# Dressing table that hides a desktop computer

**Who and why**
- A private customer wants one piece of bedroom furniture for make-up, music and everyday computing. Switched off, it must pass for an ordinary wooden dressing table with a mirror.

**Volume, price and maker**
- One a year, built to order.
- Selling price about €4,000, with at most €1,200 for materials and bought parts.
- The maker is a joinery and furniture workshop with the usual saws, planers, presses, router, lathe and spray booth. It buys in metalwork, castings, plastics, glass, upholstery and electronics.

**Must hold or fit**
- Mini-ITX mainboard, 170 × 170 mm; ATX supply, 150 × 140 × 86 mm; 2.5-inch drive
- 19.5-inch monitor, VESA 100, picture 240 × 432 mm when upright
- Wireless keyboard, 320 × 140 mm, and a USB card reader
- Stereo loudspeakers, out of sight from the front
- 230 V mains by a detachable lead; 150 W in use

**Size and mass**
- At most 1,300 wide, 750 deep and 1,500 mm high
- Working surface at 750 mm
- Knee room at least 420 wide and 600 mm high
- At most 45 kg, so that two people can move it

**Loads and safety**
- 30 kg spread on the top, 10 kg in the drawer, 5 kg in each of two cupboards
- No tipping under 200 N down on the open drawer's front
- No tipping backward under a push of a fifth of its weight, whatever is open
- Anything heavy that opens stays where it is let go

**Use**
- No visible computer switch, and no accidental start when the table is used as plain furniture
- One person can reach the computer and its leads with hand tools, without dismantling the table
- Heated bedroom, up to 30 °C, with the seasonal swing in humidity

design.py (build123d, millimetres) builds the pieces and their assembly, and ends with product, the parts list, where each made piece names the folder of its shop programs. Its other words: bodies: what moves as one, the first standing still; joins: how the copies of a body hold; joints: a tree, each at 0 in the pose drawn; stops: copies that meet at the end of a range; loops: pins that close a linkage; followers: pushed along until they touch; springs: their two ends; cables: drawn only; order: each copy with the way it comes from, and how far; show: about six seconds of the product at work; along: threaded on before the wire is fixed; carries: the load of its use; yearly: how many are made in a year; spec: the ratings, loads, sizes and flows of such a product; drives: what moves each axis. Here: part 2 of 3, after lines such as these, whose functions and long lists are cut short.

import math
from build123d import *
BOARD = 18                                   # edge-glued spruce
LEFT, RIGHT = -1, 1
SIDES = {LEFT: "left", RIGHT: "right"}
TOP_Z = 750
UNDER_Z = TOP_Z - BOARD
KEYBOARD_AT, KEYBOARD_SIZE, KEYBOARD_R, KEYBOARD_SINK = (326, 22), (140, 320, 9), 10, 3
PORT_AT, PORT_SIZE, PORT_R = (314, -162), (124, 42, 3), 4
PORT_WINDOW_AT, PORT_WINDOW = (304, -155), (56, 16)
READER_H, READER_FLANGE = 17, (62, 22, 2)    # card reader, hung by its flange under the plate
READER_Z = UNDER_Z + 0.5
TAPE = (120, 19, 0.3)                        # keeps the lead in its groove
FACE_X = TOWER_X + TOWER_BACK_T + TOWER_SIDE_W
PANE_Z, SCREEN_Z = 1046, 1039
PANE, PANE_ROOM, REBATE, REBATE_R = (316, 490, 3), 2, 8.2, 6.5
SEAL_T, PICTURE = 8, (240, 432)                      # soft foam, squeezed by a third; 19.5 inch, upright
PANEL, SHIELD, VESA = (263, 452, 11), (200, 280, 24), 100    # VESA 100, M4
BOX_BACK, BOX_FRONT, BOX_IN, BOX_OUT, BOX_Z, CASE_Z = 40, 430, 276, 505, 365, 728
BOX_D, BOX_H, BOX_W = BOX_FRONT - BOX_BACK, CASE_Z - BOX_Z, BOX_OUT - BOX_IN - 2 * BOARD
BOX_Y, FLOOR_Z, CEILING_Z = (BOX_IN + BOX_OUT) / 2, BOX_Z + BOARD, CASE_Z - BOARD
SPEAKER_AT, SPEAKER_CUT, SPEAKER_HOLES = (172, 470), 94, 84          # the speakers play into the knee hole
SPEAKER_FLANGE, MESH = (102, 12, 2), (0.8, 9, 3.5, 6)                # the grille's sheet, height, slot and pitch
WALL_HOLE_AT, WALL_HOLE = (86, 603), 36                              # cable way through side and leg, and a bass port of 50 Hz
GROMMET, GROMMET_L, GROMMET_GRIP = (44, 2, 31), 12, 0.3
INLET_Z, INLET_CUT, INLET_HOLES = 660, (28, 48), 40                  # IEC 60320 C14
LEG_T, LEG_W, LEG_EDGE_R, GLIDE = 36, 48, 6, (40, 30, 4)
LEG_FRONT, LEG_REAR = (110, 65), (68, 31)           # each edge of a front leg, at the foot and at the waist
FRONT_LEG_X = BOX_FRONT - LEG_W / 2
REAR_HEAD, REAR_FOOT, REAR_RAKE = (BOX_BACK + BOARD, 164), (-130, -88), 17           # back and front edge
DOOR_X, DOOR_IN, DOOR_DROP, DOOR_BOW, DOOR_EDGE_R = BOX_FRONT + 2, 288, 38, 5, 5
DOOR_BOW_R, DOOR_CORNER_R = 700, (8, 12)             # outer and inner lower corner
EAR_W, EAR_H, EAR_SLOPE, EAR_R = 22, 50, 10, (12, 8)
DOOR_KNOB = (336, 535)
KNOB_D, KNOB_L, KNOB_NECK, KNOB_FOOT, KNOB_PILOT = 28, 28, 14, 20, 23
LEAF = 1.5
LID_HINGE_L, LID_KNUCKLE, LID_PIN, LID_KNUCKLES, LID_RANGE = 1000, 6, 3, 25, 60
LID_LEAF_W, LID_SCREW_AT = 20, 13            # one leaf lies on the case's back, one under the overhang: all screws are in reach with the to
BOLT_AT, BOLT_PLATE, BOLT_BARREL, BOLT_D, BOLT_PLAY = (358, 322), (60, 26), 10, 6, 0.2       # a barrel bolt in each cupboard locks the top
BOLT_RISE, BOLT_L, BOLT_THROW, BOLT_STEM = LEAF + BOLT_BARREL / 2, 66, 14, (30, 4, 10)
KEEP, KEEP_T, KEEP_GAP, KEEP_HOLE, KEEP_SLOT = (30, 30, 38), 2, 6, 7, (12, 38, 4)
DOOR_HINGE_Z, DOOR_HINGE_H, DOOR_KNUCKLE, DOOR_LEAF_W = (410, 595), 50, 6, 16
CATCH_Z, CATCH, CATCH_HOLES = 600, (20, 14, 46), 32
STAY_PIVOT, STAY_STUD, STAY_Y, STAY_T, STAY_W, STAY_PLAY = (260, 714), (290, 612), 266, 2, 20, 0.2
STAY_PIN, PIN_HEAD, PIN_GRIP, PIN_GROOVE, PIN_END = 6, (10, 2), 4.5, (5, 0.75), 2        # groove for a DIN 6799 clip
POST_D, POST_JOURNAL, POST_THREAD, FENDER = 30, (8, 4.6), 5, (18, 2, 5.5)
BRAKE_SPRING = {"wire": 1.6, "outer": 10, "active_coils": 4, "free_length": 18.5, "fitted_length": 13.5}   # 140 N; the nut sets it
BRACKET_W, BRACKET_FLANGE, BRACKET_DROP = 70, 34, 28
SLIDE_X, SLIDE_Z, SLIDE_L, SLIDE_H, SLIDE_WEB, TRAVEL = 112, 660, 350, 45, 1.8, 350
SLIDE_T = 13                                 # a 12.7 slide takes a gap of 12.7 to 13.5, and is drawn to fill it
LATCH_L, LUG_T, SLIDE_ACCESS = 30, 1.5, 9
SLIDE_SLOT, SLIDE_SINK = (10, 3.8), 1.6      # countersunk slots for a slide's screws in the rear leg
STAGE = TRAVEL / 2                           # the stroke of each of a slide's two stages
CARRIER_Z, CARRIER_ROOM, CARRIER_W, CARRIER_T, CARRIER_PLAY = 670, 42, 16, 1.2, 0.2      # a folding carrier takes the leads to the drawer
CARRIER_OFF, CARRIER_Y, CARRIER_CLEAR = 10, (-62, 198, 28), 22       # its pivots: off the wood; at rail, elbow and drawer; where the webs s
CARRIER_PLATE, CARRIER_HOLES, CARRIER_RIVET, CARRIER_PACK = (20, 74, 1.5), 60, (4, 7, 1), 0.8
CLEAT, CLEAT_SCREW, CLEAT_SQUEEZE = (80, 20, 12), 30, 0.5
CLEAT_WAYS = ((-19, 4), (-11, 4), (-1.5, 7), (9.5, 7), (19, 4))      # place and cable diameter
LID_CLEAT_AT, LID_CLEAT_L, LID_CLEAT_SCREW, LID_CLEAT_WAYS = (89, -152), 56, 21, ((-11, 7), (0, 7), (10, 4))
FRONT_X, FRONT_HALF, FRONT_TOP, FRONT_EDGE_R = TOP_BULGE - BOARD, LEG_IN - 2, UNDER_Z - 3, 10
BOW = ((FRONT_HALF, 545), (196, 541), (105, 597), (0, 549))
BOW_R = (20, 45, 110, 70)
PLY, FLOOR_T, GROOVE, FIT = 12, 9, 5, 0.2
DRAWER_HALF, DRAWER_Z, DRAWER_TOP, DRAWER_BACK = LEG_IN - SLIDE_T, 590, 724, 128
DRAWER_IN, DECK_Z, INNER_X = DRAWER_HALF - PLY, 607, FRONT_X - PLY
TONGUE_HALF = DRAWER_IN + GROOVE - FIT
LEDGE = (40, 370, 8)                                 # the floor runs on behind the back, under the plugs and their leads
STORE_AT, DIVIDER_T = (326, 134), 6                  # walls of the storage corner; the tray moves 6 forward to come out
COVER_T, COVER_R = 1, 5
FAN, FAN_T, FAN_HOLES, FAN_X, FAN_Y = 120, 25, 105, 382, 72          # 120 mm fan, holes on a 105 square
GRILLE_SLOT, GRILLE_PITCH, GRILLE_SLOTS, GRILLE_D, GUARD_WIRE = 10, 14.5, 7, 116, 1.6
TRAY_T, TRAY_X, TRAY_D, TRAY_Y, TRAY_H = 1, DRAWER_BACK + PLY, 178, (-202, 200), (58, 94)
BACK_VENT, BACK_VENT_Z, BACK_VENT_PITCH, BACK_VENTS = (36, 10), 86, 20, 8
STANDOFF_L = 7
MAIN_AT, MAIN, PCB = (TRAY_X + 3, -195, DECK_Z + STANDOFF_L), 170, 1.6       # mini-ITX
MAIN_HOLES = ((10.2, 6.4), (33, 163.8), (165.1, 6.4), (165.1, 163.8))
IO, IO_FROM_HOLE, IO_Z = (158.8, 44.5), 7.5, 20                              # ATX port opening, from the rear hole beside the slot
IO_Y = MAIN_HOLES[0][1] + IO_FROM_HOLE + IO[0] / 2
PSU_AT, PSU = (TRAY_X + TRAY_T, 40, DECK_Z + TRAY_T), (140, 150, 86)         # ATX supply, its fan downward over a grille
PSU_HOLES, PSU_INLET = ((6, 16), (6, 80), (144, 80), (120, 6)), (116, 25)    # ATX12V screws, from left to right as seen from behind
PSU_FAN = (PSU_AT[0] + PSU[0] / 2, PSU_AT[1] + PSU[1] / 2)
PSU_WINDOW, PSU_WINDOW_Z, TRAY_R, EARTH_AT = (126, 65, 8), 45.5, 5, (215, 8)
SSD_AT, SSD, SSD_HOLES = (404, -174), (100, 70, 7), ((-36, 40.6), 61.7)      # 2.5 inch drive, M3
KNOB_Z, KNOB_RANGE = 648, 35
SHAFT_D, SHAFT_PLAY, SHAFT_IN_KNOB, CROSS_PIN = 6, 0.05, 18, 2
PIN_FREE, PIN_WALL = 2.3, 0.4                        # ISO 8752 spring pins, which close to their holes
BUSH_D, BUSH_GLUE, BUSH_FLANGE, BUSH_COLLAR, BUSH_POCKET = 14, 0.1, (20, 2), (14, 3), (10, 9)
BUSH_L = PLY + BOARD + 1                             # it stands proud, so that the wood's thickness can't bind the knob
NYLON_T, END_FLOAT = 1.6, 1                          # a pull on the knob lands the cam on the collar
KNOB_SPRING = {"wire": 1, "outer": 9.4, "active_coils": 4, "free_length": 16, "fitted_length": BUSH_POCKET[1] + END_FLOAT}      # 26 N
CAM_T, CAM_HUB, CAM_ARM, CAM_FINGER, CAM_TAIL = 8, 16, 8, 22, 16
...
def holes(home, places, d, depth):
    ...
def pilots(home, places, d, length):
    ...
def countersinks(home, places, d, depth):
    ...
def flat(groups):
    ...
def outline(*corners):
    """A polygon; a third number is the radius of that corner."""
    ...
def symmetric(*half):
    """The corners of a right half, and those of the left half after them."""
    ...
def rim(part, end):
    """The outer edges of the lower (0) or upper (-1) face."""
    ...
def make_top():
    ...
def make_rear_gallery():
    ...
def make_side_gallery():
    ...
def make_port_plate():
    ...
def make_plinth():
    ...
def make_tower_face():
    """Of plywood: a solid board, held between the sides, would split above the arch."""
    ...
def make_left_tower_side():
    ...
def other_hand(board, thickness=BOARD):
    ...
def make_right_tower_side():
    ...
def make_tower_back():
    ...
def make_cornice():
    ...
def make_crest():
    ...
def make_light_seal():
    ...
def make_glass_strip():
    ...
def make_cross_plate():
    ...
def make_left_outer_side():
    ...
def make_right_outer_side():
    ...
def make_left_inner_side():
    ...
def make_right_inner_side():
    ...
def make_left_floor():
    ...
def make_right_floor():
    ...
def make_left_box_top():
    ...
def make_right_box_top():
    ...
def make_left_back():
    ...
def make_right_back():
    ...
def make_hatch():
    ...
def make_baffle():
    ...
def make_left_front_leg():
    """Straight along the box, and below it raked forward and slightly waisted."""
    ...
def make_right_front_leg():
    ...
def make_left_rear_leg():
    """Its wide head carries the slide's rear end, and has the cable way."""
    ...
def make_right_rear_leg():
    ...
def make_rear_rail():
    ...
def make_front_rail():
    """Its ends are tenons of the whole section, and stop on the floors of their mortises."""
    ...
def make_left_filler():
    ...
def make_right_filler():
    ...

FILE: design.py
def make_left_door():
    home, width, top = DOOR_HOME[LEFT], BOX_OUT - DOOR_IN, BOX_H
    with BuildPart() as door:
        extrude(outline((0, 0, DOOR_CORNER_R[0]), (width / 2, -DOOR_DROP / 2 - DOOR_BOW, DOOR_BOW_R), (width, -DOOR_DROP, DOOR_CORNER_R[1]),
                        (width, top), (-EAR_W, top), (-EAR_W, top - EAR_H + EAR_SLOPE, EAR_R[0]), (0, top - EAR_H, EAR_R[1])), BOARD, dir=Z)
        fillet(rim(door, -1), DOOR_EDGE_R)
        with BuildSketch():
            with Locations(*[(0, z - BOX_Z) for z in DOOR_HINGE_Z]):
                RectangleRounded(2 * (DOOR_LEAF_W + 1), DOOR_HINGE_H + 2, 3.5)
        extrude(amount=LEAF, mode=Mode.SUBTRACT)
        pilots(home, HINGE_DOOR_SCREWS[LEFT] + STRIKE_SCREWS[LEFT], 3, 15)
        pilots(home, CHECK_SCREWS[LEFT], 3.5, 16)
        countersinks(home, KNOB_SCREWS[LEFT], 4, BOARD)
    return door.part


def make_right_door():
    with BuildPart() as door:
        add(mirror(make_left_door(), Plane.YZ, mode=Mode.PRIVATE))
    return door.part


def knob_profile():
    """Half the section of a mushroom knob, as radius and height."""
    return outline((0, 0), (KNOB_FOOT / 2, 0), (KNOB_FOOT / 2, 3), (KNOB_NECK / 2 - 1, 9, 5),
                   (KNOB_D / 2 + 2, KNOB_L - 8, 5), (KNOB_D / 4, KNOB_L, 10), (0, KNOB_L))


def make_door_knob():
    with BuildPart() as knob:
        revolve(Plane.XZ * knob_profile(), Axis.Z)
        Hole(DRILLS[4][0] / 2, KNOB_PILOT)
    return knob.part


def cleat_bar(length, ways, screw):
    """Its ways are shallower than the cables, so that the screws clamp them."""
    with BuildPart() as cleat:
        Box(length, *CLEAT[1:], align=UP)
        for u, d in ways:
            with Locations((u, 0)):
                Box(d, CLEAT[1], d - CLEAT_SQUEEZE, align=UP, mode=Mode.SUBTRACT)
        countersinks(Location(), [Pos(u, 0, CLEAT[2]) for u in both(screw)], 3.5, CLEAT[2])
    return cleat.part


def make_cable_cleat():
    return cleat_bar(CLEAT[0], CLEAT_WAYS, CLEAT_SCREW)


def make_lid_cleat():
    return cleat_bar(LID_CLEAT_L, LID_CLEAT_WAYS, LID_CLEAT_SCREW)


def make_stay_bracket():
    face, back = STAY_PLAY, STAY_PLAY + STAY_T
    section = outline((back, 0, 2 * STAY_T), (back, -BRACKET_DROP), (face, -BRACKET_DROP), (face, -STAY_T, STAY_T), (back - BRACKET_FLANGE, -STAY_T),
                      (back - BRACKET_FLANGE, 0))
    with BuildPart() as bracket:
        extrude(Plane.YZ * section, BRACKET_W / 2, both=True)
        fillet(bracket.edges().filter_by(Axis.Y).group_by(Axis.Z)[0], 5)
        with Locations(facing(Y, 0, face, -PIVOT_DROP)):
            Hole((STAY_PIN + STAY_PLAY) / 2, 3)
        holes(Location(), BRACKET_HOLES, 4, 3)
    return bracket.part


def slotted_arm(shut, opened):
    """The far end of the slot is the stop."""
    with BuildPart() as arm:
        with BuildSketch():
            SlotCenterPoint((opened / 2 + 2, 0), (0, 0), STAY_W)
            Circle((STAY_PIN + STAY_PLAY) / 2, mode=Mode.SUBTRACT)
            SlotCenterPoint(((shut - 5 + opened) / 2, 0), (opened, 0), POST_JOURNAL[0] + STAY_PLAY, mode=Mode.SUBTRACT)
        extrude(amount=STAY_T)
    return arm.part


def make_stay_arm():
    return slotted_arm(STAY_WAY.length, STAY_OPEN)


def make_door_arm():
    return slotted_arm(CHECK_WAY[RIGHT].length, CHECK_OPEN)


def coil(spring):
    return make_disc(spring["outer"], spring["fitted_length"], spring["outer"] - 2 * spring["wire"])


def make_brake_spring():
    return coil(BRAKE_SPRING)


def make_knob_spring():
    return coil(KNOB_SPRING)


def make_stay_post():
    with BuildPart() as post:
        Cylinder(POST_D / 2, POST_L, align=UP)
        Cylinder(POST_JOURNAL[0] / 2, POST_L + POST_JOURNAL[1], align=UP)
        chamfer(rim(post, -1), 0.3)
        Hole(POST_THREAD / 2)
    return post.part


def make_stay_pin():
    with BuildPart() as pin:
        Cylinder(PIN_HEAD[0] / 2, PIN_HEAD[1], align=DOWN)
        Cylinder(STAY_PIN / 2, PIN_GRIP + PIN_GROOVE[1] + PIN_END, align=UP)
        chamfer(rim(pin, -1), 0.5)
        with BuildSketch(Plane.XY.offset(PIN_GRIP)):
            Circle(STAY_PIN)
            Circle(PIN_GROOVE[0] / 2, mode=Mode.SUBTRACT)
        extrude(amount=PIN_GROOVE[1], mode=Mode.SUBTRACT)
    return pin.part


# ---- Drawer

def make_drawer_front():
    bow = [(y, z - KNOB_Z, r) for (y, z), r in zip(BOW, BOW_R)]
    with BuildPart() as front:
        extrude(outline(*symmetric((FRONT_HALF, FRONT_TOP - KNOB_Z), *bow)), BOARD, dir=Z)
        fillet(rim(front, -1), FRONT_EDGE_R)
        Hole(BUSH_D / 2)
        pilots(FRONT_HOME, FRONT_SCREWS, 4, 25)
    return front.part


def make_left_drawer_side():
    length, height = FRONT_X - SLIDE_X, DRAWER_TOP - DRAWER_Z
    with BuildPart() as side:
        Box(length, height, PLY, align=Align.MIN)
        with BuildSketch():
            with Locations((DRAWER_BACK - SLIDE_X - FIT / 2, 0), (INNER_X - SLIDE_X - FIT / 2, 0)):
                Rectangle(PLY + FIT, height, align=Align.MIN)
            with Locations((0, DECK_Z - FLOOR_T - DRAWER_Z)):
                Rectangle(length, FLOOR_T + FIT, align=Align.MIN)
        extrude(amount=GROOVE, mode=Mode.SUBTRACT)
        pilots(DRAWER_SIDE_HOME[LEFT], SLIDE_DRAWER_SCREWS[LEFT], 3.5, 10)
        pilots(DRAWER_SIDE_HOME[LEFT], COVER_SIDE_SCREWS[LEFT], 2.9, 16)
    return side.part


def make_right_drawer_side():
    return other_hand(make_left_drawer_side(), PLY)


def make_inner_front():
    home = INNER_FRONT_HOME
    with BuildPart() as front:
        Box(2 * (DRAWER_IN + GROOVE), DRAWER_TOP - DRAWER_Z, PLY, align=(Align.CENTER, Align.MIN, Align.MIN))
        with Locations((0, DECK_Z - FLOOR_T - DRAWER_Z)):
            Box(2 * DRAWER_HALF, FLOOR_T + FIT, GROOVE, align=(Align.CENTER, Align.MIN, Align.MIN), mode=Mode.SUBTRACT)
        with Locations((0, KNOB_Z - DRAWER_Z)):
            Hole(BUSH_D / 2)
        holes(home, STOP_PINS, STOP_HOLE, 2 * PLY)
        countersinks(home, FRONT_SCREWS, 4, PLY)
        pilots(home, BOARD_SCREWS, 2.9, 13)
        pilots(home, COVER_FRONT_SCREWS, 2.9, 16)
    return front.part


def make_drawer_back():
    with BuildPart() as back:
        with BuildSketch():
            Rectangle(2 * (DRAWER_IN + GROOVE), DRAWER_TOP - DECK_Z, align=(Align.CENTER, Align.MIN))
            with Locations((MAIN_AT[1] + IO_Y, 0)):
                RectangleRounded(IO[0] + 6, 2 * (TRAY_H[0] - 3), 5, mode=Mode.SUBTRACT)
            with Locations((PSU_AT[1] + PSU[1] / 2, 0)):
                RectangleRounded(PSU[1] + 4, 2 * (TRAY_H[1] - 4), 5, mode=Mode.SUBTRACT)
            with Locations((MAIN_AT[1] + IO_Y, BACK_VENT_Z)), GridLocations(BACK_VENT_PITCH, 0, BACK_VENTS, 1):
                SlotOverall(*BACK_VENT, rotation=90, mode=Mode.SUBTRACT)
        extrude(amount=PLY)
        pilots(DRAWER_BACK_HOME, DRAWER_CLEAT_SCREWS, 3.5, 20)
        pilots(DRAWER_BACK_HOME, CARRIER_SCREWS, 3.5, 10)
    return back.part


def make_drawer_floor():
    """A grille lies under each fan, and one under the supply."""
    length, (ledge, width, r) = INNER_X + GROOVE - FIT - DRAWER_BACK, LEDGE
    half = [(length, TONGUE_HALF), (0, TONGUE_HALF), (0, width / 2, r), (-ledge, width / 2, r)]
    grilles = [*[Pos(FAN_X - DRAWER_BACK, y) for y in both(FAN_Y)], Pos(PSU_FAN[0] - DRAWER_BACK, PSU_FAN[1]) * Rot(0, 0, 90)]
    with BuildPart() as floor:
        with BuildSketch():
            add(outline(*half, *[(c[0], -c[1], *c[2:]) for c in reversed(half)]))
            for k in range(-(GRILLE_SLOTS // 2), GRILLE_SLOTS // 2 + 1):
                chord = 2 * round(math.sqrt((GRILLE_D / 2) ** 2 - (k * GRILLE_PITCH) ** 2))
                with Locations(*[p * Pos(0, k * GRILLE_PITCH) for p in grilles]):
                    SlotOverall(chord, GRILLE_SLOT, mode=Mode.SUBTRACT)
        extrude(amount=FLOOR_T)
        holes(DECK_HOME, TRAY_BOLTS + FAN_BOLTS, 4.5, 2 * FLOOR_T)
        holes(DECK_HOME, SSD_BOLTS, 3.4, 2 * FLOOR_T)
    return floor.part


def divider(length):
    with BuildPart() as wall:
        Box(length, DRAWER_TOP - DECK_Z, DIVIDER_T, align=Align.MIN)
    return wall.part


def make_long_divider():
    return divider(INNER_X - STORE_AT[0])


def make_short_divider():
    return divider(DRAWER_IN - STORE_AT[1] - DIVIDER_T)


def make_drawer_cover():
    """Perforated sheet, drawn without its fine holes. It leaves the storage corner open."""
    length, half = INNER_X + PLY - 1 - DRAWER_BACK, DRAWER_HALF - 1
    x, y = STORE_AT[0] + DIVIDER_T - 1 - DRAWER_BACK, STORE_AT[1] + DIVIDER_T - 1
    with BuildPart() as cover:
        extrude(outline((0, -half), (length, -half), (length, y, COVER_R), (x, y), (x, half, COVER_R), (0, half)), COVER_T, dir=Z)
        holes(COVER_HOME, COVER_SCREWS, DRILLS[2.9][1], 2)
    return cover.part


def make_tray():
    """The bend carries the ATX port opening and the supply's four screws."""
    step = PSU_AT[1] - 10
    section = outline((0, 0, 2 * TRAY_T), (TRAY_D, 0), (TRAY_D, TRAY_T), (TRAY_T, TRAY_T, TRAY_T), (TRAY_T, TRAY_H[1]), (0, TRAY_H[1]))
    with BuildPart() as tray:
        extrude(Plane.XZ.offset(-TRAY_Y[1]) * section, TRAY_Y[1] - TRAY_Y[0], dir=-Y)
        with BuildSketch(Plane.YZ):
            with Locations((step, TRAY_H[0])):
                RectangleRounded(300, 100, 5, align=(Align.MAX, Align.MIN))
            with Locations((MAIN_AT[1] + IO_Y, STANDOFF_L + IO_Z)):
                Rectangle(*IO)
            with Locations((PSU_AT[1] + PSU[1] / 2, TRAY_T + PSU_WINDOW_Z)):
                RectangleRounded(*PSU_WINDOW)
        extrude(amount=TRAY_T, mode=Mode.SUBTRACT)
        tips = [(TRAY_T / 2, TRAY_Y[0], TRAY_H[0]), (TRAY_T / 2, step, TRAY_H[1]), (TRAY_T / 2, TRAY_Y[1], TRAY_H[1]), *[(TRAY_D, y, TRAY_T / 2) for y in TRAY_Y]]
        fillet([min(tray.edges(), key=lambda e: (e.center() - Vector(tip)).length) for tip in tips], TRAY_R)
        holes(TRAY_HOME, [Pos(*PSU_FAN, PSU_AT[2])], GRILLE_D, 2)
        holes(TRAY_HOME, [EARTH_HOME], 4, 2)
        holes(TRAY_HOME, TRAY_BOLTS, 4.5, 2)
        holes(TRAY_HOME, STANDOFFS, 4.2, 2)
        holes(TRAY_HOME, PSU_BOLTS, 4, 2)
    return tray.part


# ---- Switch

def make_switch_knob():
    with BuildPart() as knob:
        revolve(Plane.XZ * knob_profile(), Axis.Z)
        Hole(SHAFT_D / 2, SHAFT_IN_KNOB + 1)
        with Locations(facing(Y, 0, 0, KNOB_PIN)):
            Hole(CROSS_PIN / 2)
    return knob.part


def make_shaft():
    with BuildPart() as shaft:
        Cylinder((SHAFT_D - SHAFT_PLAY) / 2, SHAFT_L, align=UP)
        chamfer(shaft.edges().filter_by(GeomType.CIRCLE), 0.5)
        with Locations(facing(Y, 0, 0, KNOB_X + KNOB_PIN - SHAFT_X), facing(X, 0, 0, CAM_X + CAM_T / 2 - SHAFT_X)):
            Hole(CROSS_PIN / 2)
    return shaft.part


def make_bush():
    with BuildPart() as bush:
        Cylinder((BUSH_D - BUSH_GLUE) / 2, BUSH_L, align=UP)
        Cylinder(BUSH_FLANGE[0] / 2, BUSH_FLANGE[1], align=DOWN)
        Cylinder(BUSH_COLLAR[0] / 2, BUSH_FLANGE[1] + BUSH_COLLAR[1], align=DOWN)
        chamfer(rim(bush, -1), 0.5)
        with Locations(facing(-Z, 0, 0, -BUSH_FLANGE[1] - BUSH_COLLAR[1])):
            Hole(BUSH_POCKET[0] / 2, BUSH_POCKET[1])
        Hole(SHAFT_D / 2)
    return bush.part


def make_cam():
    """The finger works the two switches, and the tail meets the stop pins."""
    with BuildPart() as cam:
        with BuildSketch() as shape:
            Circle(CAM_HUB / 2)
            with Locations((0, (CAM_FINGER - CAM_TAIL) / 2)):
                SlotCenterToCenter(CAM_FINGER + CAM_TAIL, CAM_ARM, rotation=90)
            fillet(shape.vertices().filter_by(lambda v: abs(v.Y) < CAM_HUB / 2 and abs(abs(v.X) - CAM_ARM / 2) < 0.01), 3.5)
        extrude(amount=CAM_T)
        Hole(SHAFT_D / 2)
        with Locations(facing(X, 0, 0, CAM_T / 2)):
            Hole(CROSS_PIN / 2)
    return cam.part


def switch_pins(s):
    return [(SWITCH_ON_BOARD[s] * Pos(u, v)).position for u, v in SWITCH_PINS]


def make_switch_board():
    with BuildPart() as board:
        with BuildSketch():
            with Locations((0, SWITCH_BOARD_LOW)):
                Rectangle(*SWITCH_BOARD, align=(Align.CENTER, Align.MIN))
            Circle(SWITCH_NOTCH, mode=Mode.SUBTRACT)
            with Locations(*SWITCH_BOARD_HOLES):
                Circle(SWITCH_BOARD_HOLE / 2, mode=Mode.SUBTRACT)
            with Locations(*[(p.X, p.Y) for s in SIDES for p in switch_pins(s)]):
                Circle(SWITCH_PIN_HOLE / 2, mode=Mode.SUBTRACT)
        extrude(amount=PCB)
    return board.part


# ---- Bought fittings

def block(x, y, z, mode=Mode.ADD):
    """A box between these limits."""
    with Locations((sum(x) / 2, sum(y) / 2, sum(z) / 2)):
        Box(x[1] - x[0], y[1] - y[0], z[1] - z[0], mode=mode)


def rod(place, d, length, mode=Mode.ADD):
    with Locations(place):
        Cylinder(d / 2, length, align=UP, mode=mode)


def make_disc(d, height, bore=0):
    with BuildPart() as disc:
        Cylinder(d / 2, height, align=UP)
        if bore:
            Hole(bore / 2)
    return disc.part


def make_pin(d, length, start=0):
    with BuildPart() as pin:
        rod((0, 0, start), d, length)
        chamfer(pin.edges().filter_by(GeomType.CIRCLE), d / 10)
    return pin.part


def cross_recess(d, top):
    for turn in (0, 90):
        with Locations(Pos(0, 0, top) * Rot(0, 0, turn)):
            Box(d, d / 5, d / 3, align=DOWN, mode=Mode.SUBTRACT)


def make_wood_screw(d, length):
    with BuildPart() as screw:
        revolve(Plane.XZ * outline((0, 0), (d, 0), (d / 2, -d / 2), (d / 2, 1.2 * d - length), (0.1, -length), (0, -length)), Axis.Z)
        cross_recess(d, 0)
    return screw.part


def make_pan_screw(d, length, head, height, point=0):
    tip = [(d / 2, point - length), (d / 10, -length)] if point else [(d / 2, 0.12 * d - length), (0.38 * d, -length)]
    with BuildPart() as screw:
        revolve(Plane.XZ * outline((0, height), (head / 2, height, 0.6 * height), (head / 2, 0), (d / 2, 0), *tip, (0, -length)), Axis.Z)
        cross_recess(d, height)
    return screw.part


def make_tapping_screw(d, length):
    return make_pan_screw(d, length, 1.9 * d, 0.83 * d, 0.8 * d)


def make_lock_nut(d, flats, body, height):
    with BuildPart() as nut:
        with BuildSketch():
            RegularPolygon(flats / 2, 6, major_radius=False)
        extrude(amount=body)
        Cylinder(0.46 * flats, height, align=UP)
        Hole(d / 2)
    return nut.part


def make_spring_pin(length):
    with BuildPart() as pin:
        Cylinder(PIN_FREE / 2, length, align=UP)
        chamfer(pin.edges().filter_by(GeomType.CIRCLE), PIN_WALL / 2)
        Hole(PIN_FREE / 2 - PIN_WALL)
    return pin.part


def make_pad(length, width, t):
    with BuildPart() as pad:
        Box(length, width, t, align=UP)
    return pad.part


def make_ring_terminal():
    with BuildPart() as terminal:
        Cylinder(4, 0.8, align=UP)
        block((-10, 0), (-2, 2), (0, 0.8))
        rod(facing(-X, -8, 0, 2.6), 5.2, 10)
        Hole(2.15)
    return terminal.part


def make_clip():
    with BuildPart() as clip:
        Cylinder(5.5, 0.7, align=UP)
        Hole(PIN_GROOVE[0] / 2)
        block((0, 6), (-2.1, 2.1), (0, 1), Mode.SUBTRACT)
    return clip.part


def make_grommet():
    flange, t, bore, r = *GROMMET, (WALL_HOLE + GROMMET_GRIP) / 2
    section = outline((bore / 2, t, 1), (flange / 2, t, 1), (flange / 2, 0), (r, 0), (r, 2 - GROMMET_L), (r - 1, -GROMMET_L), (bore / 2, -GROMMET_L))
    with BuildPart() as grommet:
        revolve(Plane.XZ * section, Axis.Z)
    return grommet.part


def hinge_leaf(length, count, own, knuckle, bore, width, z, screws):
    """One leaf of a hinge about Y; it has every other knuckle."""
    pitch = length / count
    with BuildPart() as leaf:
        block((0, width), (-length / 2, length / 2), (z, z + LEAF))
        for k in range(count):
            start = k * pitch - length / 2
            if k % 2 == own:
                rod(facing(Y, 0, start + 0.1, 0), knuckle, pitch - 0.2)
            else:
                rod(facing(Y, 0, start - 0.1, 0), knuckle + 0.6, pitch + 0.2, Mode.SUBTRACT)
        rod(facing(Y, 0, -length, 0), bore, 2 * length, Mode.SUBTRACT)
        with Locations(*screws):
            CounterSinkHole(1.6, 3, LEAF + 0.1, counter_sink_angle=90)
    return leaf.part


def make_case_leaf():
    return hinge_leaf(LID_HINGE_L, LID_KNUCKLES, 0, LID_KNUCKLE, LID_PIN, LID_LEAF_W, LID_KNUCKLE / 2 - LEAF, within(CASE_LEAF_HOME, LID_CASE_SCREWS))


def make_top_leaf():
    return hinge_leaf(LID_HINGE_L, LID_KNUCKLES, 1, LID_KNUCKLE, LID_PIN + 0.1, LID_LEAF_W, LID_KNUCKLE / 2 - LEAF, within(TOP_LEAF_HOME, LID_TOP_SCREWS))


def make_frame_leaf():
    return hinge_leaf(DOOR_HINGE_H, 3, 0, DOOR_KNUCKLE, LID_PIN, DOOR_LEAF_W + 3.5, -0.25 - LEAF,
                      within(DOOR_HINGE_HOME[LEFT][0], HINGE_SIDE_SCREWS[LEFT][:len(HINGE_HOLES)]))


def make_door_leaf():
    return hinge_leaf(DOOR_HINGE_H, 3, 1, DOOR_KNUCKLE, LID_PIN + 0.1, DOOR_LEAF_W + 3.5, 0.25,
                      within(DOOR_HINGE_HOME[LEFT][0], HINGE_DOOR_SCREWS[LEFT][:len(HINGE_HOLES)]))


def make_hinge_pin(length):
    with BuildPart() as pin:
        Cylinder(LID_PIN / 2, length)
        rod((0, 0, length / 2 - 0.1), 5, 1.2)
    return pin.part


def make_catch():
    with BuildPart() as catch:
        Box(CATCH[0] - 2, CATCH[2], 3, align=UP)
        Box(CATCH[0] - 2, 22, CATCH[1], align=UP)
        for z in (2, CATCH[1] - 4):
            block((0, CATCH[0] / 2), (-8, 8), (z, z + 2))
        holes(CATCH_HOME[LEFT], CATCH_SCREWS[LEFT], 3.2, 4)
    return catch.part


def make_strike():
    with BuildPart() as strike:
        Cylinder(CATCH[1] / 2, LEAF, align=DOWN)
        CounterSinkHole(1.6, 3, LEAF + 0.1, counter_sink_angle=90)
    return strike.part


def make_bolt_plate():
    """The ends of the slot in its barrel stop the bolt."""
    axis = facing(X, 0, 0, BOLT_RISE)
    with BuildPart() as plate:
        Box(*BOLT_PLATE, LEAF, align=(Align.MIN, Align.CENTER, Align.MIN))
        Box(BOLT_PLATE[0], BOLT_BARREL, BOLT_RISE, align=(Align.MIN, Align.CENTER, Align.MIN))
        rod(axis, BOLT_BARREL, BOLT_PLATE[0])
        rod(axis, BOLT_D + BOLT_PLAY, BOLT_PLATE[0], Mode.SUBTRACT)
        with BuildSketch(Plane.XY.offset(BOLT_RISE)):
            with Locations((BOLT_STEM[0] + BOLT_THROW / 2, 0)):
                SlotCenterToCenter(BOLT_THROW, BOLT_STEM[1] + BOLT_PLAY)
        extrude(amount=BOLT_BARREL, mode=Mode.SUBTRACT)
        countersinks(BOLT_HOME[LEFT], BOLT_SCREWS[LEFT], 3, LEAF)
    return plate.part


def make_lid_bolt():
    stem, d, length = BOLT_STEM
    with BuildPart() as bolt:
        rod(facing(X, -BOLT_THROW, 0, BOLT_RISE), BOLT_D, BOLT_L)
        chamfer(bolt.edges().filter_by(GeomType.CIRCLE), BOLT_D / 4)
        rod((stem, 0, BOLT_RISE), d, length)
        rod((stem, 0, BOLT_RISE + length), BOLT_BARREL, d)
    return bolt.part


def make_bolt_keep():
    flange, width, drop = KEEP
    section = outline((0, 0, 2 * KEEP_T), (0, drop), (-KEEP_T, drop), (-KEEP_T, KEEP_T, KEEP_T), (-flange, KEEP_T), (-flange, 0))
    with BuildPart() as keep:
        extrude(Plane.XZ * section, width / 2, both=True)
        holes(Location(), [facing(X, 0, 0, UNDER_Z - CEILING_Z + BOLT_RISE)], KEEP_HOLE, KEEP_T)
        countersinks(KEEP_HOME[LEFT], KEEP_SCREWS[LEFT], 3, KEEP_T)
    return keep.part


def carrier_flanges(shape, inner, *pivots):
    """The upper and lower flange of a link. An inner pair has the rivets, an outer pair their holes."""
    (d, head, thick), outer = CARRIER_RIVET, CARRIER_ROOM / 2 + CARRIER_T + CARRIER_PLAY
    low, neck = CARRIER_ROOM / 2 if inner else outer, outer + CARRIER_T + CARRIER_PLAY
    for way in both(1):
        extrude(Pos(0, 0, way * low) * shape, CARRIER_T, dir=way * Z)
        for u, v in pivots:
            rod(facing(way * Z, u, v, way * low), d if inner else d + CARRIER_PLAY, neck - low, Mode.ADD if inner else Mode.SUBTRACT)
            if inner:
                rod(facing(way * Z, u, v, way * neck), head, thick)
    return low + CARRIER_T


def carrier_bracket(inner):
    width, height, t = CARRIER_PLATE
    with BuildSketch(mode=Mode.PRIVATE) as ear:
        Circle(CARRIER_W / 2)
        Rectangle(CARRIER_OFF, CARRIER_W, align=(Align.MAX, Align.CENTER))
    with BuildPart() as bracket:
        block((-CARRIER_OFF, t - CARRIER_OFF), both(width / 2), both(height / 2))
        carrier_flanges(ear.sketch, inner, (0, 0))
    return bracket.part


def make_rail_bracket():
    """It has two rivet nuts."""
    with BuildPart() as bracket:
        add(carrier_bracket(False))
        for v in both(CARRIER_HOLES / 2):
            rod(facing(X, -CARRIER_OFF, 0, v), 8, 5)
        holes(RAIL_BRACKET_HOME, CARRIER_WASHERS, 4, BOARD + 5)
    return bracket.part


def make_drawer_bracket():
    with BuildPart() as bracket:
        add(carrier_bracket(True))
        countersinks(DRAWER_BRACKET_HOME, CARRIER_SCREWS, 3.5, CARRIER_PLATE[2])
    return bracket.part


def carrier_arm(length, hand, inner):
    """A channel that turns to the elbow: a vented web on one side, and on the other fingers that keep the leads in."""
    straight, side = length - CARRIER_R, CARRIER_W / 2
    with BuildSketch(mode=Mode.PRIVATE) as flange:
        SlotCenterPoint((0, straight / 2), (0, 0), CARRIER_W)
        SlotArc(CenterArc((hand * CARRIER_R, straight), CARRIER_R, 90, hand * 90, mode=Mode.PRIVATE), CARRIER_W)
    web, lip = [sorted((way * side, way * (side - CARRIER_T))) for way in (-hand, hand)]
    bays = round((straight - CARRIER_CLEAR) / 60)
    pitch = (straight - CARRIER_CLEAR - CARRIER_W) / bays
    with BuildPart() as arm:
        high = carrier_flanges(flange.sketch, inner, (0, 0), (hand * CARRIER_R, length))
        block(web, (CARRIER_CLEAR, straight), both(high))
        for k in range(bays + 1):
            start = CARRIER_CLEAR + k * pitch
            for z in ((-high, -3), (3, high)):
                block(lip, (start, start + CARRIER_W), z)
            if k < bays:
                block(web, (start + CARRIER_W, start + pitch), both(CARRIER_ROOM / 2 - 4), Mode.SUBTRACT)
    return arm.part


def make_rear_arm():
    return carrier_arm(CARRIER_Y[1] - CARRIER_Y[0], 1, True)


def make_front_arm():
    return carrier_arm(CARRIER_Y[1] - CARRIER_Y[2], -1, False)


def slide_member(half, screws=(), *lugs):
    with BuildPart() as member:
        extrude(Plane.YZ * outline(*symmetric(*half)), SLIDE_L, dir=X)
        for lug in lugs:
            block(*lug)
        if screws:
            with Locations(*within(SLIDE_HOME[LEFT], screws)):
                CounterSinkHole(1.9, 3.5, SLIDE_WEB + 0.1, counter_sink_angle=90)
    return member.part

def make_outer_slide():
    """It is fast at the front leg and slotted at the rear one: between them the box's side swells across its grain."""
    h, rear, front = SLIDE_H / 2, SLIDE_LEG_SCREWS[LEFT][:2], SLIDE_LEG_SCREWS[LEFT][2:]
    with BuildPart() as member:
        add(slide_member([(h, 0), (h, 10.5), (h - 4, 10.5), (h - 4, 9.2), (h - 1.5, 9.2), (h - 1.5, SLIDE_WEB)], front,
                         ((-LUG_T, 0), (-14, 14), (0, 10.5)), *[((STAGE + LUG_T, STAGE + 8), y, (9.2, 10.5)) for y in ((-h, -14), (14, h))]))
        with BuildSketch(*within(SLIDE_HOME[LEFT], rear)):
            SlotOverall(*SLIDE_SLOT)
        extrude(amount=-SLIDE_WEB, mode=Mode.SUBTRACT)
        with BuildSketch(*within(SLIDE_HOME[LEFT], rear)):
            SlotOverall(*[size + 2 * SLIDE_SINK for size in SLIDE_SLOT])
        extrude(amount=-SLIDE_SINK, taper=45, mode=Mode.SUBTRACT)
    return member.part


def make_middle_slide():
    """Its holes let the driver through to the outer member's screws."""
    h = SLIDE_H / 2 - 1.6
    with BuildPart() as member:
        add(slide_member([(h, SLIDE_WEB + 0.1), (h, 9.1), (11.1, 9.1), (11.1, 6.1), (13.1, 6.1), (13.1, 3.9)], (),
                         ((0, LUG_T), (-6, 6), (3, 11)), ((STAGE + LATCH_L, STAGE + LATCH_L + 6), (-6, 6), (3, 6.5)),
                         *[((0, LUG_T), y, (9, 10.5)) for y in ((-18, -14), (14, 18))]))
        holes(SLIDE_HOME[LEFT], SLIDE_LEG_SCREWS[LEFT], SLIDE_ACCESS, SLIDE_T)
    return member.part


def make_inner_slide():
    return slide_member([(11, SLIDE_T), (11, 6), (13, 6), (13, 4), (9.5, 4), (9.5, SLIDE_T - SLIDE_WEB)], SLIDE_DRAWER_SCREWS[LEFT])


def make_slide_latch():
    """It rides over the middle member's front lug as the drawer is fitted; then it draws that member out by one lug and home by the other."""
    web = SLIDE_T - SLIDE_WEB
    with BuildPart() as latch:
        extrude(Plane.XZ * outline((LUG_T, web), (8, web), (LATCH_L, 5.5), (LATCH_L, 4.3), (8, web - 1.2), (LUG_T, web - 1.2)), 5, both=True)
    return latch.part


# ---- Bought electrics

C13_BODY = (28, 20, 36)
C13, HDMI, USB, JACK = (23, 16, 16), (14, 4.5, 8), (12, 4.5, 10), 3.5         # the plugs' noses
HEADER, SATA_POWER, SATA_DATA, PLUG_GRIP = (5, 7, 5), (20, 3, 4), (11, 3, 4), 0.04
SHIELD_FOOT = -SHIELD[1] / 2
MONITOR_PORTS = {"mains": MONITOR_HOME * Location(Plane((78, SHIELD_FOOT, PANEL[2] + SHIELD[2] / 2), x_dir=X, z_dir=-Y)),
                 "video": MONITOR_HOME * Location(Plane((40, SHIELD_FOOT, PANEL[2] + SHIELD[2] / 2), x_dir=X, z_dir=-Y))}
BOARD_PORTS = {k: Location(Plane((TRAY_X + TRAY_T, MAIN_AT[1] + v, MAIN_AT[2] + w), x_dir=Y, z_dir=-X))
               for k, v, w in (("audio", 24, 20), ("usb", 62, 8), ("video", 100, 8))}
PSU_PORT = Location(Plane((PSU_AT[0], PSU_AT[1] + PSU_INLET[0], PSU_AT[2] + PSU_INLET[1]), x_dir=Y, z_dir=-X))
OUTLET_PORTS = [OUTLET_HOME * Pos(0, k * OUTLET_PITCH, OUTLET[2]) for k in (-1, 0, 1)]
AMP_PORT, AMP_INLET = AMP_HOME * Pos(-18, 35, AMP[2]), AMP_HOME * Pos(-13, -40, AMP[2])
ATX_PORT, ATX = MAIN_HOME * Pos(159, 96, PCB + 13), (8, 50, 10)
CPU_AT, COOLER_D, COOLER_H = (78, 100), 88, 26
MEMORY_X = (134, 144)
HEADERS = {"cpu power": (48, 160), "sata": (160, 24), "left fan": (160, 38), "right fan": (160, 140), "panel": (160, 54)}
HEADER_H = 9
HEADER_PORTS = {k: MAIN_HOME * Pos(*p, HEADER_H) for k, p in HEADERS.items()}
SSD_HOME = Pos(*SSD_AT, DECK_Z)
SSD_PORTS = {k: SSD_HOME * Location(Plane((-SSD[0] / 2, v, SSD[2] / 2), x_dir=Y, z_dir=-X)) for k, v in (("power", 10), ("data", -12))}


def socket(home, port, nose):
    with Locations(*within(home, [port])):
        Box(nose[0], nose[1] - PLUG_GRIP, nose[2], align=DOWN, mode=Mode.SUBTRACT)


def make_plug(nose, body):
    with BuildPart() as plug:
        Box(*body, align=UP)
        fillet(plug.edges().filter_by(Axis.Z), min(body[:2]) / 3)
        Box(*nose, align=DOWN)
    return plug.part


def make_jack_plug():
    with BuildPart() as plug:
        Cylinder(4, 20, align=UP)
        Cylinder(JACK / 2, 14, align=DOWN)
    return plug.part


def make_mains_plug():
    """CEE 7/7."""
    with BuildPart() as plug:
        Cylinder(19, 17, align=DOWN)
        Cone(17, 7, 36, align=UP)
        for u in both(9.5):
            rod((u, 0, -35), 4.8, 19)
    return plug.part


def make_outlet():
    with BuildPart() as outlet:
        Box(*OUTLET, align=UP)
        fillet(outlet.edges().filter_by(Axis.Z), 8)
        Box(24, OUTLET_HOLES + 14, 3, align=UP)
        holes(OUTLET_HOME, OUTLET_PORTS, 38, 17)
        holes(OUTLET_HOME, [p * Pos(u, 0) for p in OUTLET_PORTS for u in both(9.5)], 4.8 - PLUG_GRIP, 36)
        holes(OUTLET_HOME, MAINS_SCREWS[:2], 3.8, 4)
    return outlet.part


def make_inlet():
    with BuildPart() as inlet:
        with BuildSketch():
            RectangleRounded(INLET_HOLES + 10, INLET_CUT[1] + 8, 6)
        extrude(amount=3)
        with BuildSketch():
            RectangleRounded(INLET_CUT[0] - 0.6, INLET_CUT[1] - 0.6, 4.5)
        extrude(amount=-34)
        block((-12, 12), (-21, -5), (-14, 3), Mode.SUBTRACT)
        for u, v in ((-7, -15), (7, -15), (0, -11)):
            block((u - 1, u + 1), (v - 2, v + 2), (-14, -1))
        block((-11, 11), (-3, 6), (3, 4))
        block((-9, 9), (9, 21), (3, 7))
        holes(INLET_HOME, INLET_SCREWS, 3.2, 4)
    return inlet.part


def make_amplifier():
    with BuildPart() as amp:
        Box(*AMP, align=UP)
        Box(24, AMP_HOLES + 14, 3, align=UP)
        with Locations((0, 0, AMP[2])), GridLocations(5, 0, 7, 1):
            Box(2, 44, 2, align=DOWN, mode=Mode.SUBTRACT)
        block((4, 24), (27, 47), (AMP[2], AMP[2] + 8))
        rod((14, -40, AMP[2]), 14, 12)
        holes(AMP_HOME, [AMP_PORT], JACK - PLUG_GRIP, 14)
        socket(AMP_HOME, AMP_INLET, C13)
        holes(AMP_HOME, MAINS_SCREWS[2:], 3.8, 4)
    return amp.part


def make_speaker():
    with BuildPart() as speaker:
        with BuildSketch():
            RectangleRounded(SPEAKER_FLANGE[0], *SPEAKER_FLANGE[:2])
            Circle(45, mode=Mode.SUBTRACT)
        extrude(amount=SPEAKER_FLANGE[2])
        revolve(Plane.XZ * outline((0, -9), (9, -10), (14, -15), (37, 0), (41, 6, 3), (46, 1), (46, -4), (28, -26), (35, -26), (35, -44), (0, -44)), Axis.Z)
        block((-8, 8), (-43, -28), (-24, -21))
        holes(SPEAKER_HOME[LEFT], SPEAKER_SCREWS[LEFT], 4, 3)
    return speaker.part


def make_speaker_grille():
    (t, height, slot, pitch), r = MESH, SPEAKER_CUT / 2
    with BuildPart() as grille:
        with BuildSketch():
            RectangleRounded(SPEAKER_FLANGE[0], *SPEAKER_FLANGE[:2])
        extrude(amount=t)
        Cylinder(r + t, height, align=UP)
        Cylinder(r, height - t, align=UP, mode=Mode.SUBTRACT)
        with BuildSketch(Plane.XY.offset(height)):
            for k in range(-6, 7):
                with Locations((0, k * pitch)):
                    SlotOverall(2 * round(math.sqrt((r - slot) ** 2 - (k * pitch) ** 2)), slot)
        extrude(amount=-t, mode=Mode.SUBTRACT)
        with GridLocations(SPEAKER_HOLES, SPEAKER_HOLES, 2, 2):
            Hole(2)
    return grille.part


def make_pane():
    with BuildPart() as pane:
        with BuildSketch():
            RectangleRounded(*PANE[:2], 5)
        extrude(amount=PANE[2])
    return pane.part


def make_monitor():
    back = PANEL[2] + SHIELD[2]
    with BuildPart() as monitor:
        Box(*PANEL, align=UP)
        Box(*PICTURE, 1, align=UP, mode=Mode.SUBTRACT)
        with Locations((0, 0, PANEL[2])):
            Box(*SHIELD, align=UP)
        with Locations(*[(0, v, back) for v in both(105)]), GridLocations(14, 0, 12, 1):
            Box(5, 40, 2, align=DOWN, mode=Mode.SUBTRACT)
        block((-126, -108), (-210, -110), (PANEL[2], PANEL[2] + 4))
        holes(MONITOR_HOME, VESA_SCREWS, 4, 11)
        socket(MONITOR_HOME, MONITOR_PORTS["mains"], C13)
        socket(MONITOR_HOME, MONITOR_PORTS["video"], HDMI)
    return monitor.part


def make_keyboard():
    key, deck = 19, KEYBOARD_SIZE[2] - 1
    with BuildPart() as keyboard:
        with BuildSketch():
            RectangleRounded(*KEYBOARD_SIZE[:2], KEYBOARD_R)
        extrude(amount=deck)
        fillet(rim(keyboard, -1), 1.5)
        with BuildSketch(Plane.XY.offset(deck)):
            with Locations((-key / 2, 0)), GridLocations(key, key, 5, 16):
                Rectangle(key - 2, key - 2)
            with Locations(*[(2.5 * key, k * key) for k in both(3.5, 4.5, 5.5, 6.5, 7.5)]):
                Rectangle(key - 2, key - 2)
            with Locations((2.5 * key, 0)):
                Rectangle(key - 2, 6 * key - 2)
        extrude(amount=1)
    return keyboard.part


def make_reader():
    with BuildPart() as reader:
        with BuildSketch():
            RectangleRounded(PORT_WINDOW[0] - 0.6, PORT_WINDOW[1] - 0.6, 3)
        extrude(amount=READER_H)
        with BuildSketch(Plane.XY.offset(TOP_Z - PORT_SIZE[2] - READER_Z)):
            RectangleRounded(*READER_FLANGE[:2], 4)
        extrude(amount=-READER_FLANGE[2])
        block((-23, 2), (-1.2, 1.2), (2, READER_H), Mode.SUBTRACT)
        block((9, 22), (-2.6, 2.6), (6, READER_H), Mode.SUBTRACT)
    return reader.part


def make_mainboard():
    with BuildPart() as board:
        Box(MAIN, MAIN, PCB, align=Align.MIN)
        block((45, 134), (13, 21), (PCB, 12))
        block((47, 132), (16, 18), (5, 12), Mode.SUBTRACT)
        block((CPU_AT[0] - 20, CPU_AT[0] + 20), (CPU_AT[1] - 20, CPU_AT[1] + 20), (PCB, 8))
        block((75, 105), (26, 50), (PCB, 10))
        for x in MEMORY_X:
            block((x - 3, x + 3), (24, 166), (PCB, 8))
        block((154, 164), (70, 122), (PCB, PCB + 13))
        socket(MAIN_HOME, ATX_PORT, ATX)
        for x, y in HEADERS.values():
            block((x - 4, x + 4), (y - 5, y + 5), (PCB, HEADER_H))
        for port in HEADER_PORTS.values():
            socket(MAIN_HOME, port, HEADER)
        for k in range(6):
            rod((62 + 10 * k, 152, PCB), 7, 9)
        rod((48, 40, PCB), 20, 4)
        with Locations(*MAIN_HOLES):
            Hole(2)
    return board.part


def make_port_block():
    with BuildPart() as ports:
        block((-2, -1.5), (IO_Y - IO[0] / 2 - 1, IO_Y + IO[0] / 2 + 1), (IO_Z - IO[1] / 2 - 1, IO_Z + IO[1] / 2 + 1))
        for y, w, h in ((24, 14, 36), (44, 16, 30), (62, 16, 17), (100, 20, 14), (130, 30, 28), (157, 15, 30)):
            block((-1.5, 22), (y - w / 2, y + w / 2), (PCB, h))
        for y, z in ((44, 8), (44, 22), (62, 14), (130, 20), (157, 8), (157, 16)):
            block((-2, 8), (y - 6, y + 6), (z - 2.2, z + 2.2), Mode.SUBTRACT)
        holes(MAIN_HOME, [BOARD_PORTS["audio"] * Pos(0, v) for v in (-11, 0, 11)], JACK - PLUG_GRIP, 14)
        socket(MAIN_HOME, BOARD_PORTS["usb"], USB)
        socket(MAIN_HOME, BOARD_PORTS["video"], HDMI)
    return ports.part


def make_heat_sink():
    with BuildPart() as sink:
        with BuildSketch():
            Circle(20)
            with PolarLocations(COOLER_D / 4 + 8, 36):
                Rectangle(COOLER_D / 2 - 16, 1.6)
        extrude(amount=COOLER_H)
    return sink.part


def blades(hub, tip, z, height):
    blade = Face(Wire.make_polygon([(hub - 2, -1.5, z), (tip - 0.2, -2, z), (tip - 0.2, 2, z), (hub - 2, 1.5, z)]))
    with PolarLocations(0, 7):
        add(Solid.extrude_linear_with_rotation(blade, (0, 0, z), (0, 0, height), 36))


def make_cooler_fan():
    with BuildPart() as fan:
        Cylinder(COOLER_D / 2, 18, align=UP)
        Hole(COOLER_D / 2 - 2)
        Cylinder(16, 18, align=UP)
        for turn in (0, 90):
            Box(COOLER_D - 2, 4, 2, rotation=(0, 0, turn), align=UP)
        blades(16, COOLER_D / 2 - 3, 3, 14)
    return fan.part


def make_memory():
    with BuildPart() as memory:
        Box(1.3, 133, 26, align=UP)
        with Locations((0, 0, 14)), GridLocations(0, 15.5, 1, 8):
            Box(3.6, 11, 12)
    return memory.part


def make_supply():
    with BuildPart() as supply:
        Box(*PSU, align=Align.MIN)
        chamfer(supply.edges().filter_by(Axis.Y), 1.2)
        with BuildSketch(Plane.YZ):
            with Locations((55, PSU[2] / 2)), GridLocations(9.5, 9.5, 8, 7):
                Rectangle(8, 8)
        extrude(amount=8, mode=Mode.SUBTRACT)
        with BuildSketch():
            with Locations((PSU[0] / 2, PSU[1] / 2)):
                for r in (58, 48, 38, 28):
                    Circle(r)
                    Circle(r - 8, mode=Mode.SUBTRACT)
        extrude(amount=8, mode=Mode.SUBTRACT)
        block((-3, 0), (106, 126), (56, 68))
        rod(facing(X, PSU[0], 28, 56), 30, 3)
        socket(PSU_HOME, PSU_PORT, C13)
        holes(PSU_HOME, PSU_BOLTS, 3.5, 9)
    return supply.part


def make_drive():
    with BuildPart() as drive:
        Box(*SSD, align=UP)
        fillet(drive.edges().filter_by(Axis.Z), 2)
        holes(SSD_HOME, SSD_BOLTS, 3, FLOOR_T + 5)
        socket(SSD_HOME, SSD_PORTS["power"], SATA_POWER)
        socket(SSD_HOME, SSD_PORTS["data"], SATA_DATA)
    return drive.part


def make_fan_frame():
    with BuildPart() as frame:
        with BuildSketch():
            RectangleRounded(FAN, FAN, 7)
            Circle(FAN / 2 - 2, mode=Mode.SUBTRACT)
            with GridLocations(FAN_HOLES, FAN_HOLES, 2, 2):
                Circle(2.2, mode=Mode.SUBTRACT)
        extrude(amount=FAN_T)
        for turn in (45, 135):
            Box(FAN, 5, 2.5, rotation=(0, 0, turn), align=UP)
        Cylinder(21, 3, align=UP)
        Cylinder(15, 20, align=UP)
    return frame.part


def make_fan_rotor():
    with BuildPart() as rotor:
        rod((0, 0, 4), 42, FAN_T - 5)
        blades(21, FAN / 2 - 3.5, 5, FAN_T - 7)
        rod((0, 0, 0), 30.1, 20.1, Mode.SUBTRACT)
    return rotor.part


def make_fan_guard():
    with BuildPart() as guard:
        with BuildSketch():
            for r in range(58, 5, -7):
                Circle(r)
                Circle(r - GUARD_WIRE, mode=Mode.SUBTRACT)
            for turn in (45, 135):
                Rectangle(FAN_HOLES * math.sqrt(2), 2 * GUARD_WIRE, rotation=turn)
            with GridLocations(FAN_HOLES, FAN_HOLES, 2, 2):
                Circle(4.5)
                Circle(2.2, mode=Mode.SUBTRACT)
        extrude(amount=GUARD_WIRE)
    return guard.part


def make_switch_body():
    base = SWITCH_TRIP + SWITCH[0]
    with BuildPart() as body:
        block((SWITCH_TRIP, base), (-6.5, SWITCH[1] - 6.5), (0, SWITCH[2]))
        with Locations((base - 2.9, -1.4), (base - 2.9, 8.1)):
            Hole(2.35 / 2)
        for z in (0, SWITCH[2] - 1.3):
            block((-0.2, SWITCH_TRIP), (LEVER_HINGE[1] - 1.5, LEVER_HINGE[1] + 1.5), (z, z + 1.3))
        rod((*LEVER_HINGE, 0), 0.6, SWITCH[2])
        block((0.85, SWITCH_TRIP), (5, 7), (2, 4.4))
        for u, v in SWITCH_PINS:
            block((base, u + 0.5), (v - 0.5, v + 0.5), (3, 3.5))
            rod((u, v, -3.2), SWITCH_PIN_HOLE - 0.2, 6.4)
    return body.part


def make_switch_lever():
    with BuildPart() as lever:
        Cylinder(LEVER_HINGE[0], 3.6)
        block((-LEVER_HINGE[0], 0.25 - LEVER_HINGE[0]), (-LEVER_L, 0), (-1.8, 1.8))
        Hole(0.33)
    return lever.part


# ---- Fasteners by size

WOOD_SCREWS = {
    (3, 12): PORT_SCREWS,
    (3, 15): flat([*HINGE_DOOR_SCREWS.values(), *STRIKE_SCREWS.values()]),
    (3, 16): flat([LID_TOP_SCREWS, LID_CASE_SCREWS, *BOLT_SCREWS.values(), *KEEP_SCREWS.values()]),
    (3, 20): flat([*HINGE_SIDE_SCREWS.values(), TOWER_BACK_SCREWS, HATCH_SCREWS]),
    (3, 25): flat(STRIP_SCREWS.values()),
    (3.5, 10): flat([*SLIDE_DRAWER_SCREWS.values(), CARRIER_SCREWS]),
    (3.5, 20): DRAWER_CLEAT_SCREWS,
    (3.5, 25): flat([*SLIDE_LEG_SCREWS.values(), RAIL_CLEAT_SCREWS, LID_CLEAT_SCREWS]),
    (4, 25): FRONT_SCREWS,
    (4, 40): flat(KNOB_SCREWS.values()),
    (4, 45): flat([*LEG_SCREWS.values(), RAIL_SCREWS, REAR_GALLERY_SCREWS, SIDE_GALLERY_SCREWS]),
    (5, 80): TOWER_SCREWS}
PAN_SCREWS = {
    (2.9, 13): BOARD_SCREWS,
    (2.9, 16): flat([*CROSS_SCREWS.values(), *CATCH_SCREWS.values(), INLET_SCREWS, COVER_SCREWS]),
    (3.5, 16): flat([*BRACKET_SCREWS.values(), *CHECK_SCREWS.values(), *SPEAKER_SCREWS.values(), MAINS_SCREWS]),
    (4.2, 38): SLOT_SCREWS}
DOWELS = flat([*INNER_DOWELS.values(), *OUTER_DOWELS.values(), *FILLER_DOWELS.values(),
               *FACE_DOWELS.values(), *CORNICE_DOWELS.values(), CREST_DOWELS])
MAIN_BOLTS = [p * Pos(0, 0, STANDOFF_L + PCB) for p in STANDOFFS]
TRAY_WASHERS = [p * Pos(0, 0, -TRAY_T - FLOOR_T) * Rot(180, 0, 0) for p in TRAY_BOLTS]
FAN_WASHERS = [p * Pos(0, 0, -0.8) for p in FAN_BOLTS]
TRAY_NUTS = [p * Pos(0, 0, 0.8) for p in TRAY_WASHERS]
FAN_NUTS = [p * Rot(180, 0, 0) * Pos(0, 0, 0.8 + FLOOR_T + FAN_T + GUARD_WIRE) for p in FAN_BOLTS]
SPACERS = [p * Pos(0, 0, -PCB - SPACER[1]) for p in BOARD_SCREWS]
PADS = [Pos(BOX_FRONT - 25, y, CASE_Z) for y in both(BOX_IN + MID, BOX_OUT - MID)]
FOOT_SHIFT = (LEG_FRONT[0] + LEG_REAR[0]) / 2
GLIDES = {s: [Pos(x, s * (BOX_IN - LEG_T / 2), 0) for x in (sum(REAR_FOOT) / 2, FRONT_LEG_X + FOOT_SHIFT)] for s in SIDES}
EARTH_WASHER, EARTH_RING, EARTH_NUT = [EARTH_HOME * Pos(0, 0, TRAY_T + k * 0.8) for k in range(3)]


def stacked(posts, start, **layers):
    """The places of washers and nuts on these posts, from their thicknesses."""
    places, z = {}, start
    for name, t in layers.items():
        places[name], z = [p * Pos(0, 0, z) for p in posts], z + t
    return places


BRAKE = stacked(POSTS[:2], POST_L, inner=NYLON_T + STAY_T, outer=NYLON_T, washer=1.6, spring=BRAKE_SPRING["fitted_length"], seat=1, nut=0)
CHECK = stacked(POSTS[2:], POST_L, inner=POST_JOURNAL[1], washer=1.6, nut=0)
FENDERS = [p * Pos(0, 0, -FENDER[1]) for p in POST_BOLTS]
STAY_PINS = [p * Pos(0, 0, -STAY_T - STAY_PLAY - 0.1) for p in (*STAY_ARM_HOME.values(), *CHECK_ARM_HOME.values())]
STAY_CLIPS = [p * Pos(0, 0, PIN_GRIP) * Rot(0, 0, 180) for p in STAY_PINS]
SMALL = {**{f"Screw {d}x{n}": p for (d, n), p in WOOD_SCREWS.items()}, **{f"Pan screw {d}x{n}": p for (d, n), p in PAN_SCREWS.items()},
         "Dowel": DOWELS, "Monitor bolt": VESA_SCREWS, "Tray bolt": TRAY_BOLTS, "Fan bolt": FAN_BOLTS, "Drive bolt": SSD_BOLTS, "Board bolt": MAIN_BOLTS,
         "Supply bolt": PSU_BOLTS, "Washer": TRAY_WASHERS + FAN_WASHERS + CARRIER_WASHERS, "Nut": TRAY_NUTS + FAN_NUTS + [EARTH_NUT], "Standoff": STANDOFFS,
         "Large washer": SLOT_WASHERS + BRAKE["seat"], "Fender washer": FENDERS, "Stay post": POSTS, "Stay bolt": STAY_BOLTS, "Door bolt": CHECK_BOLTS,
         "Friction washer": BRAKE["inner"] + BRAKE["outer"] + CHECK["inner"], "Pressure washer": BRAKE["washer"] + CHECK["washer"],
         "Brake spring": BRAKE["spring"], "Stay nut": BRAKE["nut"] + CHECK["nut"], "Stay pin": STAY_PINS,
         "Spacer": SPACERS, "Stop pin": STOP_PINS, "Pad": PADS, "Glide": flat(GLIDES.values()),
         "Carrier bolt": CARRIER_BOLTS, "Grommet": flat(GROMMET_HOME.values())}
NAME_OF = {id(p): f"{piece}-{k}" for piece, places in SMALL.items() for k, p in enumerate(places, 1)}


def at(places, shape):
    return [p * shape for p in places]


def wood_screws(d, length):
    return at(WOOD_SCREWS[d, length], make_wood_screw(d, length))


def pan_screws(d, length):
    return at(PAN_SCREWS[d, length], make_tapping_screw(d, length))


if __name__ == "__main__":
    assembly = Compound(children=[
        OUTER_HOME[LEFT] * make_left_outer_side(),  # Left outer side-1
        OUTER_HOME[RIGHT] * make_right_outer_side(),  # Right outer side-1
        INNER_HOME[LEFT] * make_left_inner_side(),  # Left inner side-1
        INNER_HOME[RIGHT] * make_right_inner_side(),  # Right inner side-1
        FLOOR_HOME[LEFT] * make_left_floor(),  # Left floor-1
        FLOOR_HOME[RIGHT] * make_right_floor(),  # Right floor-1
        BOX_TOP_HOME[LEFT] * make_left_box_top(),  # Left box top-1
        BOX_TOP_HOME[RIGHT] * make_right_box_top(),  # Right box top-1
        HATCH_HOME * make_hatch(),  # Hatch-1
        BACK_HOME[LEFT] * make_left_back(),  # Left back-1
        BACK_HOME[RIGHT] * make_right_back(),  # Right back-1
        *at(BAFFLE_HOME.values(), make_baffle()),  # Baffle
        FRONT_LEG_HOME[LEFT] * make_left_front_leg(),  # Left front leg-1
        FRONT_LEG_HOME[RIGHT] * make_right_front_leg(),  # Right front leg-1
        REAR_LEG_HOME[LEFT] * make_left_rear_leg(),  # Left rear leg-1
        REAR_LEG_HOME[RIGHT] * make_right_rear_leg(),  # Right rear leg-1
        REAR_RAIL_HOME * make_rear_rail(),  # Rear rail-1
        FRONT_RAIL_HOME * make_front_rail(),  # Front rail-1
        FILLER_HOME[LEFT] * make_left_filler(),  # Left filler-1
        FILLER_HOME[RIGHT] * make_right_filler(),  # Right filler-1
        DOOR_HOME[LEFT] * make_left_door(),  # Left door-1
        DOOR_HOME[RIGHT] * make_right_door(),  # Right door-1
        *at([across(DOOR_X + BOARD, s * DOOR_KNOB[0], DOOR_KNOB[1]) for s in SIDES], make_door_knob()),  # Door knob
        *at(CLEAT_HOME, make_cable_cleat()),  # Cable cleat
        LID_CLEAT_HOME * make_lid_cleat(),  # Lid cleat-1
        TAPE_HOME * make_pad(*TAPE),  # Tape-1
        TOP_HOME * make_top(),  # Top-1
        REAR_GALLERY_HOME * make_rear_gallery(),  # Rear gallery-1
        *at(SIDE_GALLERY_HOME.values(), make_side_gallery()),  # Side gallery
        PORT_HOME * make_port_plate(),  # Port plate-1
        PLINTH_HOME * make_plinth(),  # Plinth-1
        FACE_HOME * make_tower_face(),  # Tower face-1
        TOWER_SIDE_HOME[LEFT] * make_left_tower_side(),  # Left tower side-1
        TOWER_SIDE_HOME[RIGHT] * make_right_tower_side(),  # Right tower side-1
        TOWER_BACK_HOME * make_tower_back(),  # Tower back-1
        CORNICE_HOME * make_cornice(),  # Cornice-1
        CREST_HOME * make_crest(),  # Crest-1
        across(FACE_X + REBATE - PANE[2] - SEAL_T, 0, PANE_Z) * make_light_seal(),  # Light seal-1
        *at(STRIP_HOME.values(), make_glass_strip()),  # Glass strip
        CROSS_HOME * make_cross_plate(),  # Cross plate-1
        FRONT_HOME * make_drawer_front(),  # Drawer front-1
        INNER_FRONT_HOME * make_inner_front(),  # Inner front-1
        DRAWER_SIDE_HOME[LEFT] * make_left_drawer_side(),  # Left drawer side-1
        DRAWER_SIDE_HOME[RIGHT] * make_right_drawer_side(),  # Right drawer side-1
        DRAWER_BACK_HOME * make_drawer_back(),  # Drawer back-1
        DECK_HOME * make_drawer_floor(),  # Drawer floor-1
        LONG_DIVIDER_HOME * make_long_divider(),  # Long divider-1
        SHORT_DIVIDER_HOME * make_short_divider(),  # Short divider-1
        COVER_HOME * make_drawer_cover(),  # Drawer cover-1
        TRAY_HOME * make_tray(),  # Tray-1
        across(KNOB_X, 0, KNOB_Z) * make_switch_knob(),  # Switch knob-1
        across(SHAFT_X, 0, KNOB_Z) * make_shaft(),  # Shaft-1
        across(INNER_X, 0, KNOB_Z) * make_bush(),  # Bush-1
        across(CAM_X, 0, KNOB_Z) * make_cam(),  # Cam-1
        SWITCH_BOARD_HOME * make_switch_board(),  # Switch board-1
        *at(SWITCH_HOME.values(), make_switch_body()),  # Microswitch
        *at(LEVER_HOME.values(), make_switch_lever()),  # Switch lever

        facing(Y, CAM_X + CAM_T / 2, -CAM_HUB / 2, KNOB_Z) * make_spring_pin(CAM_HUB),  # Cam pin-1
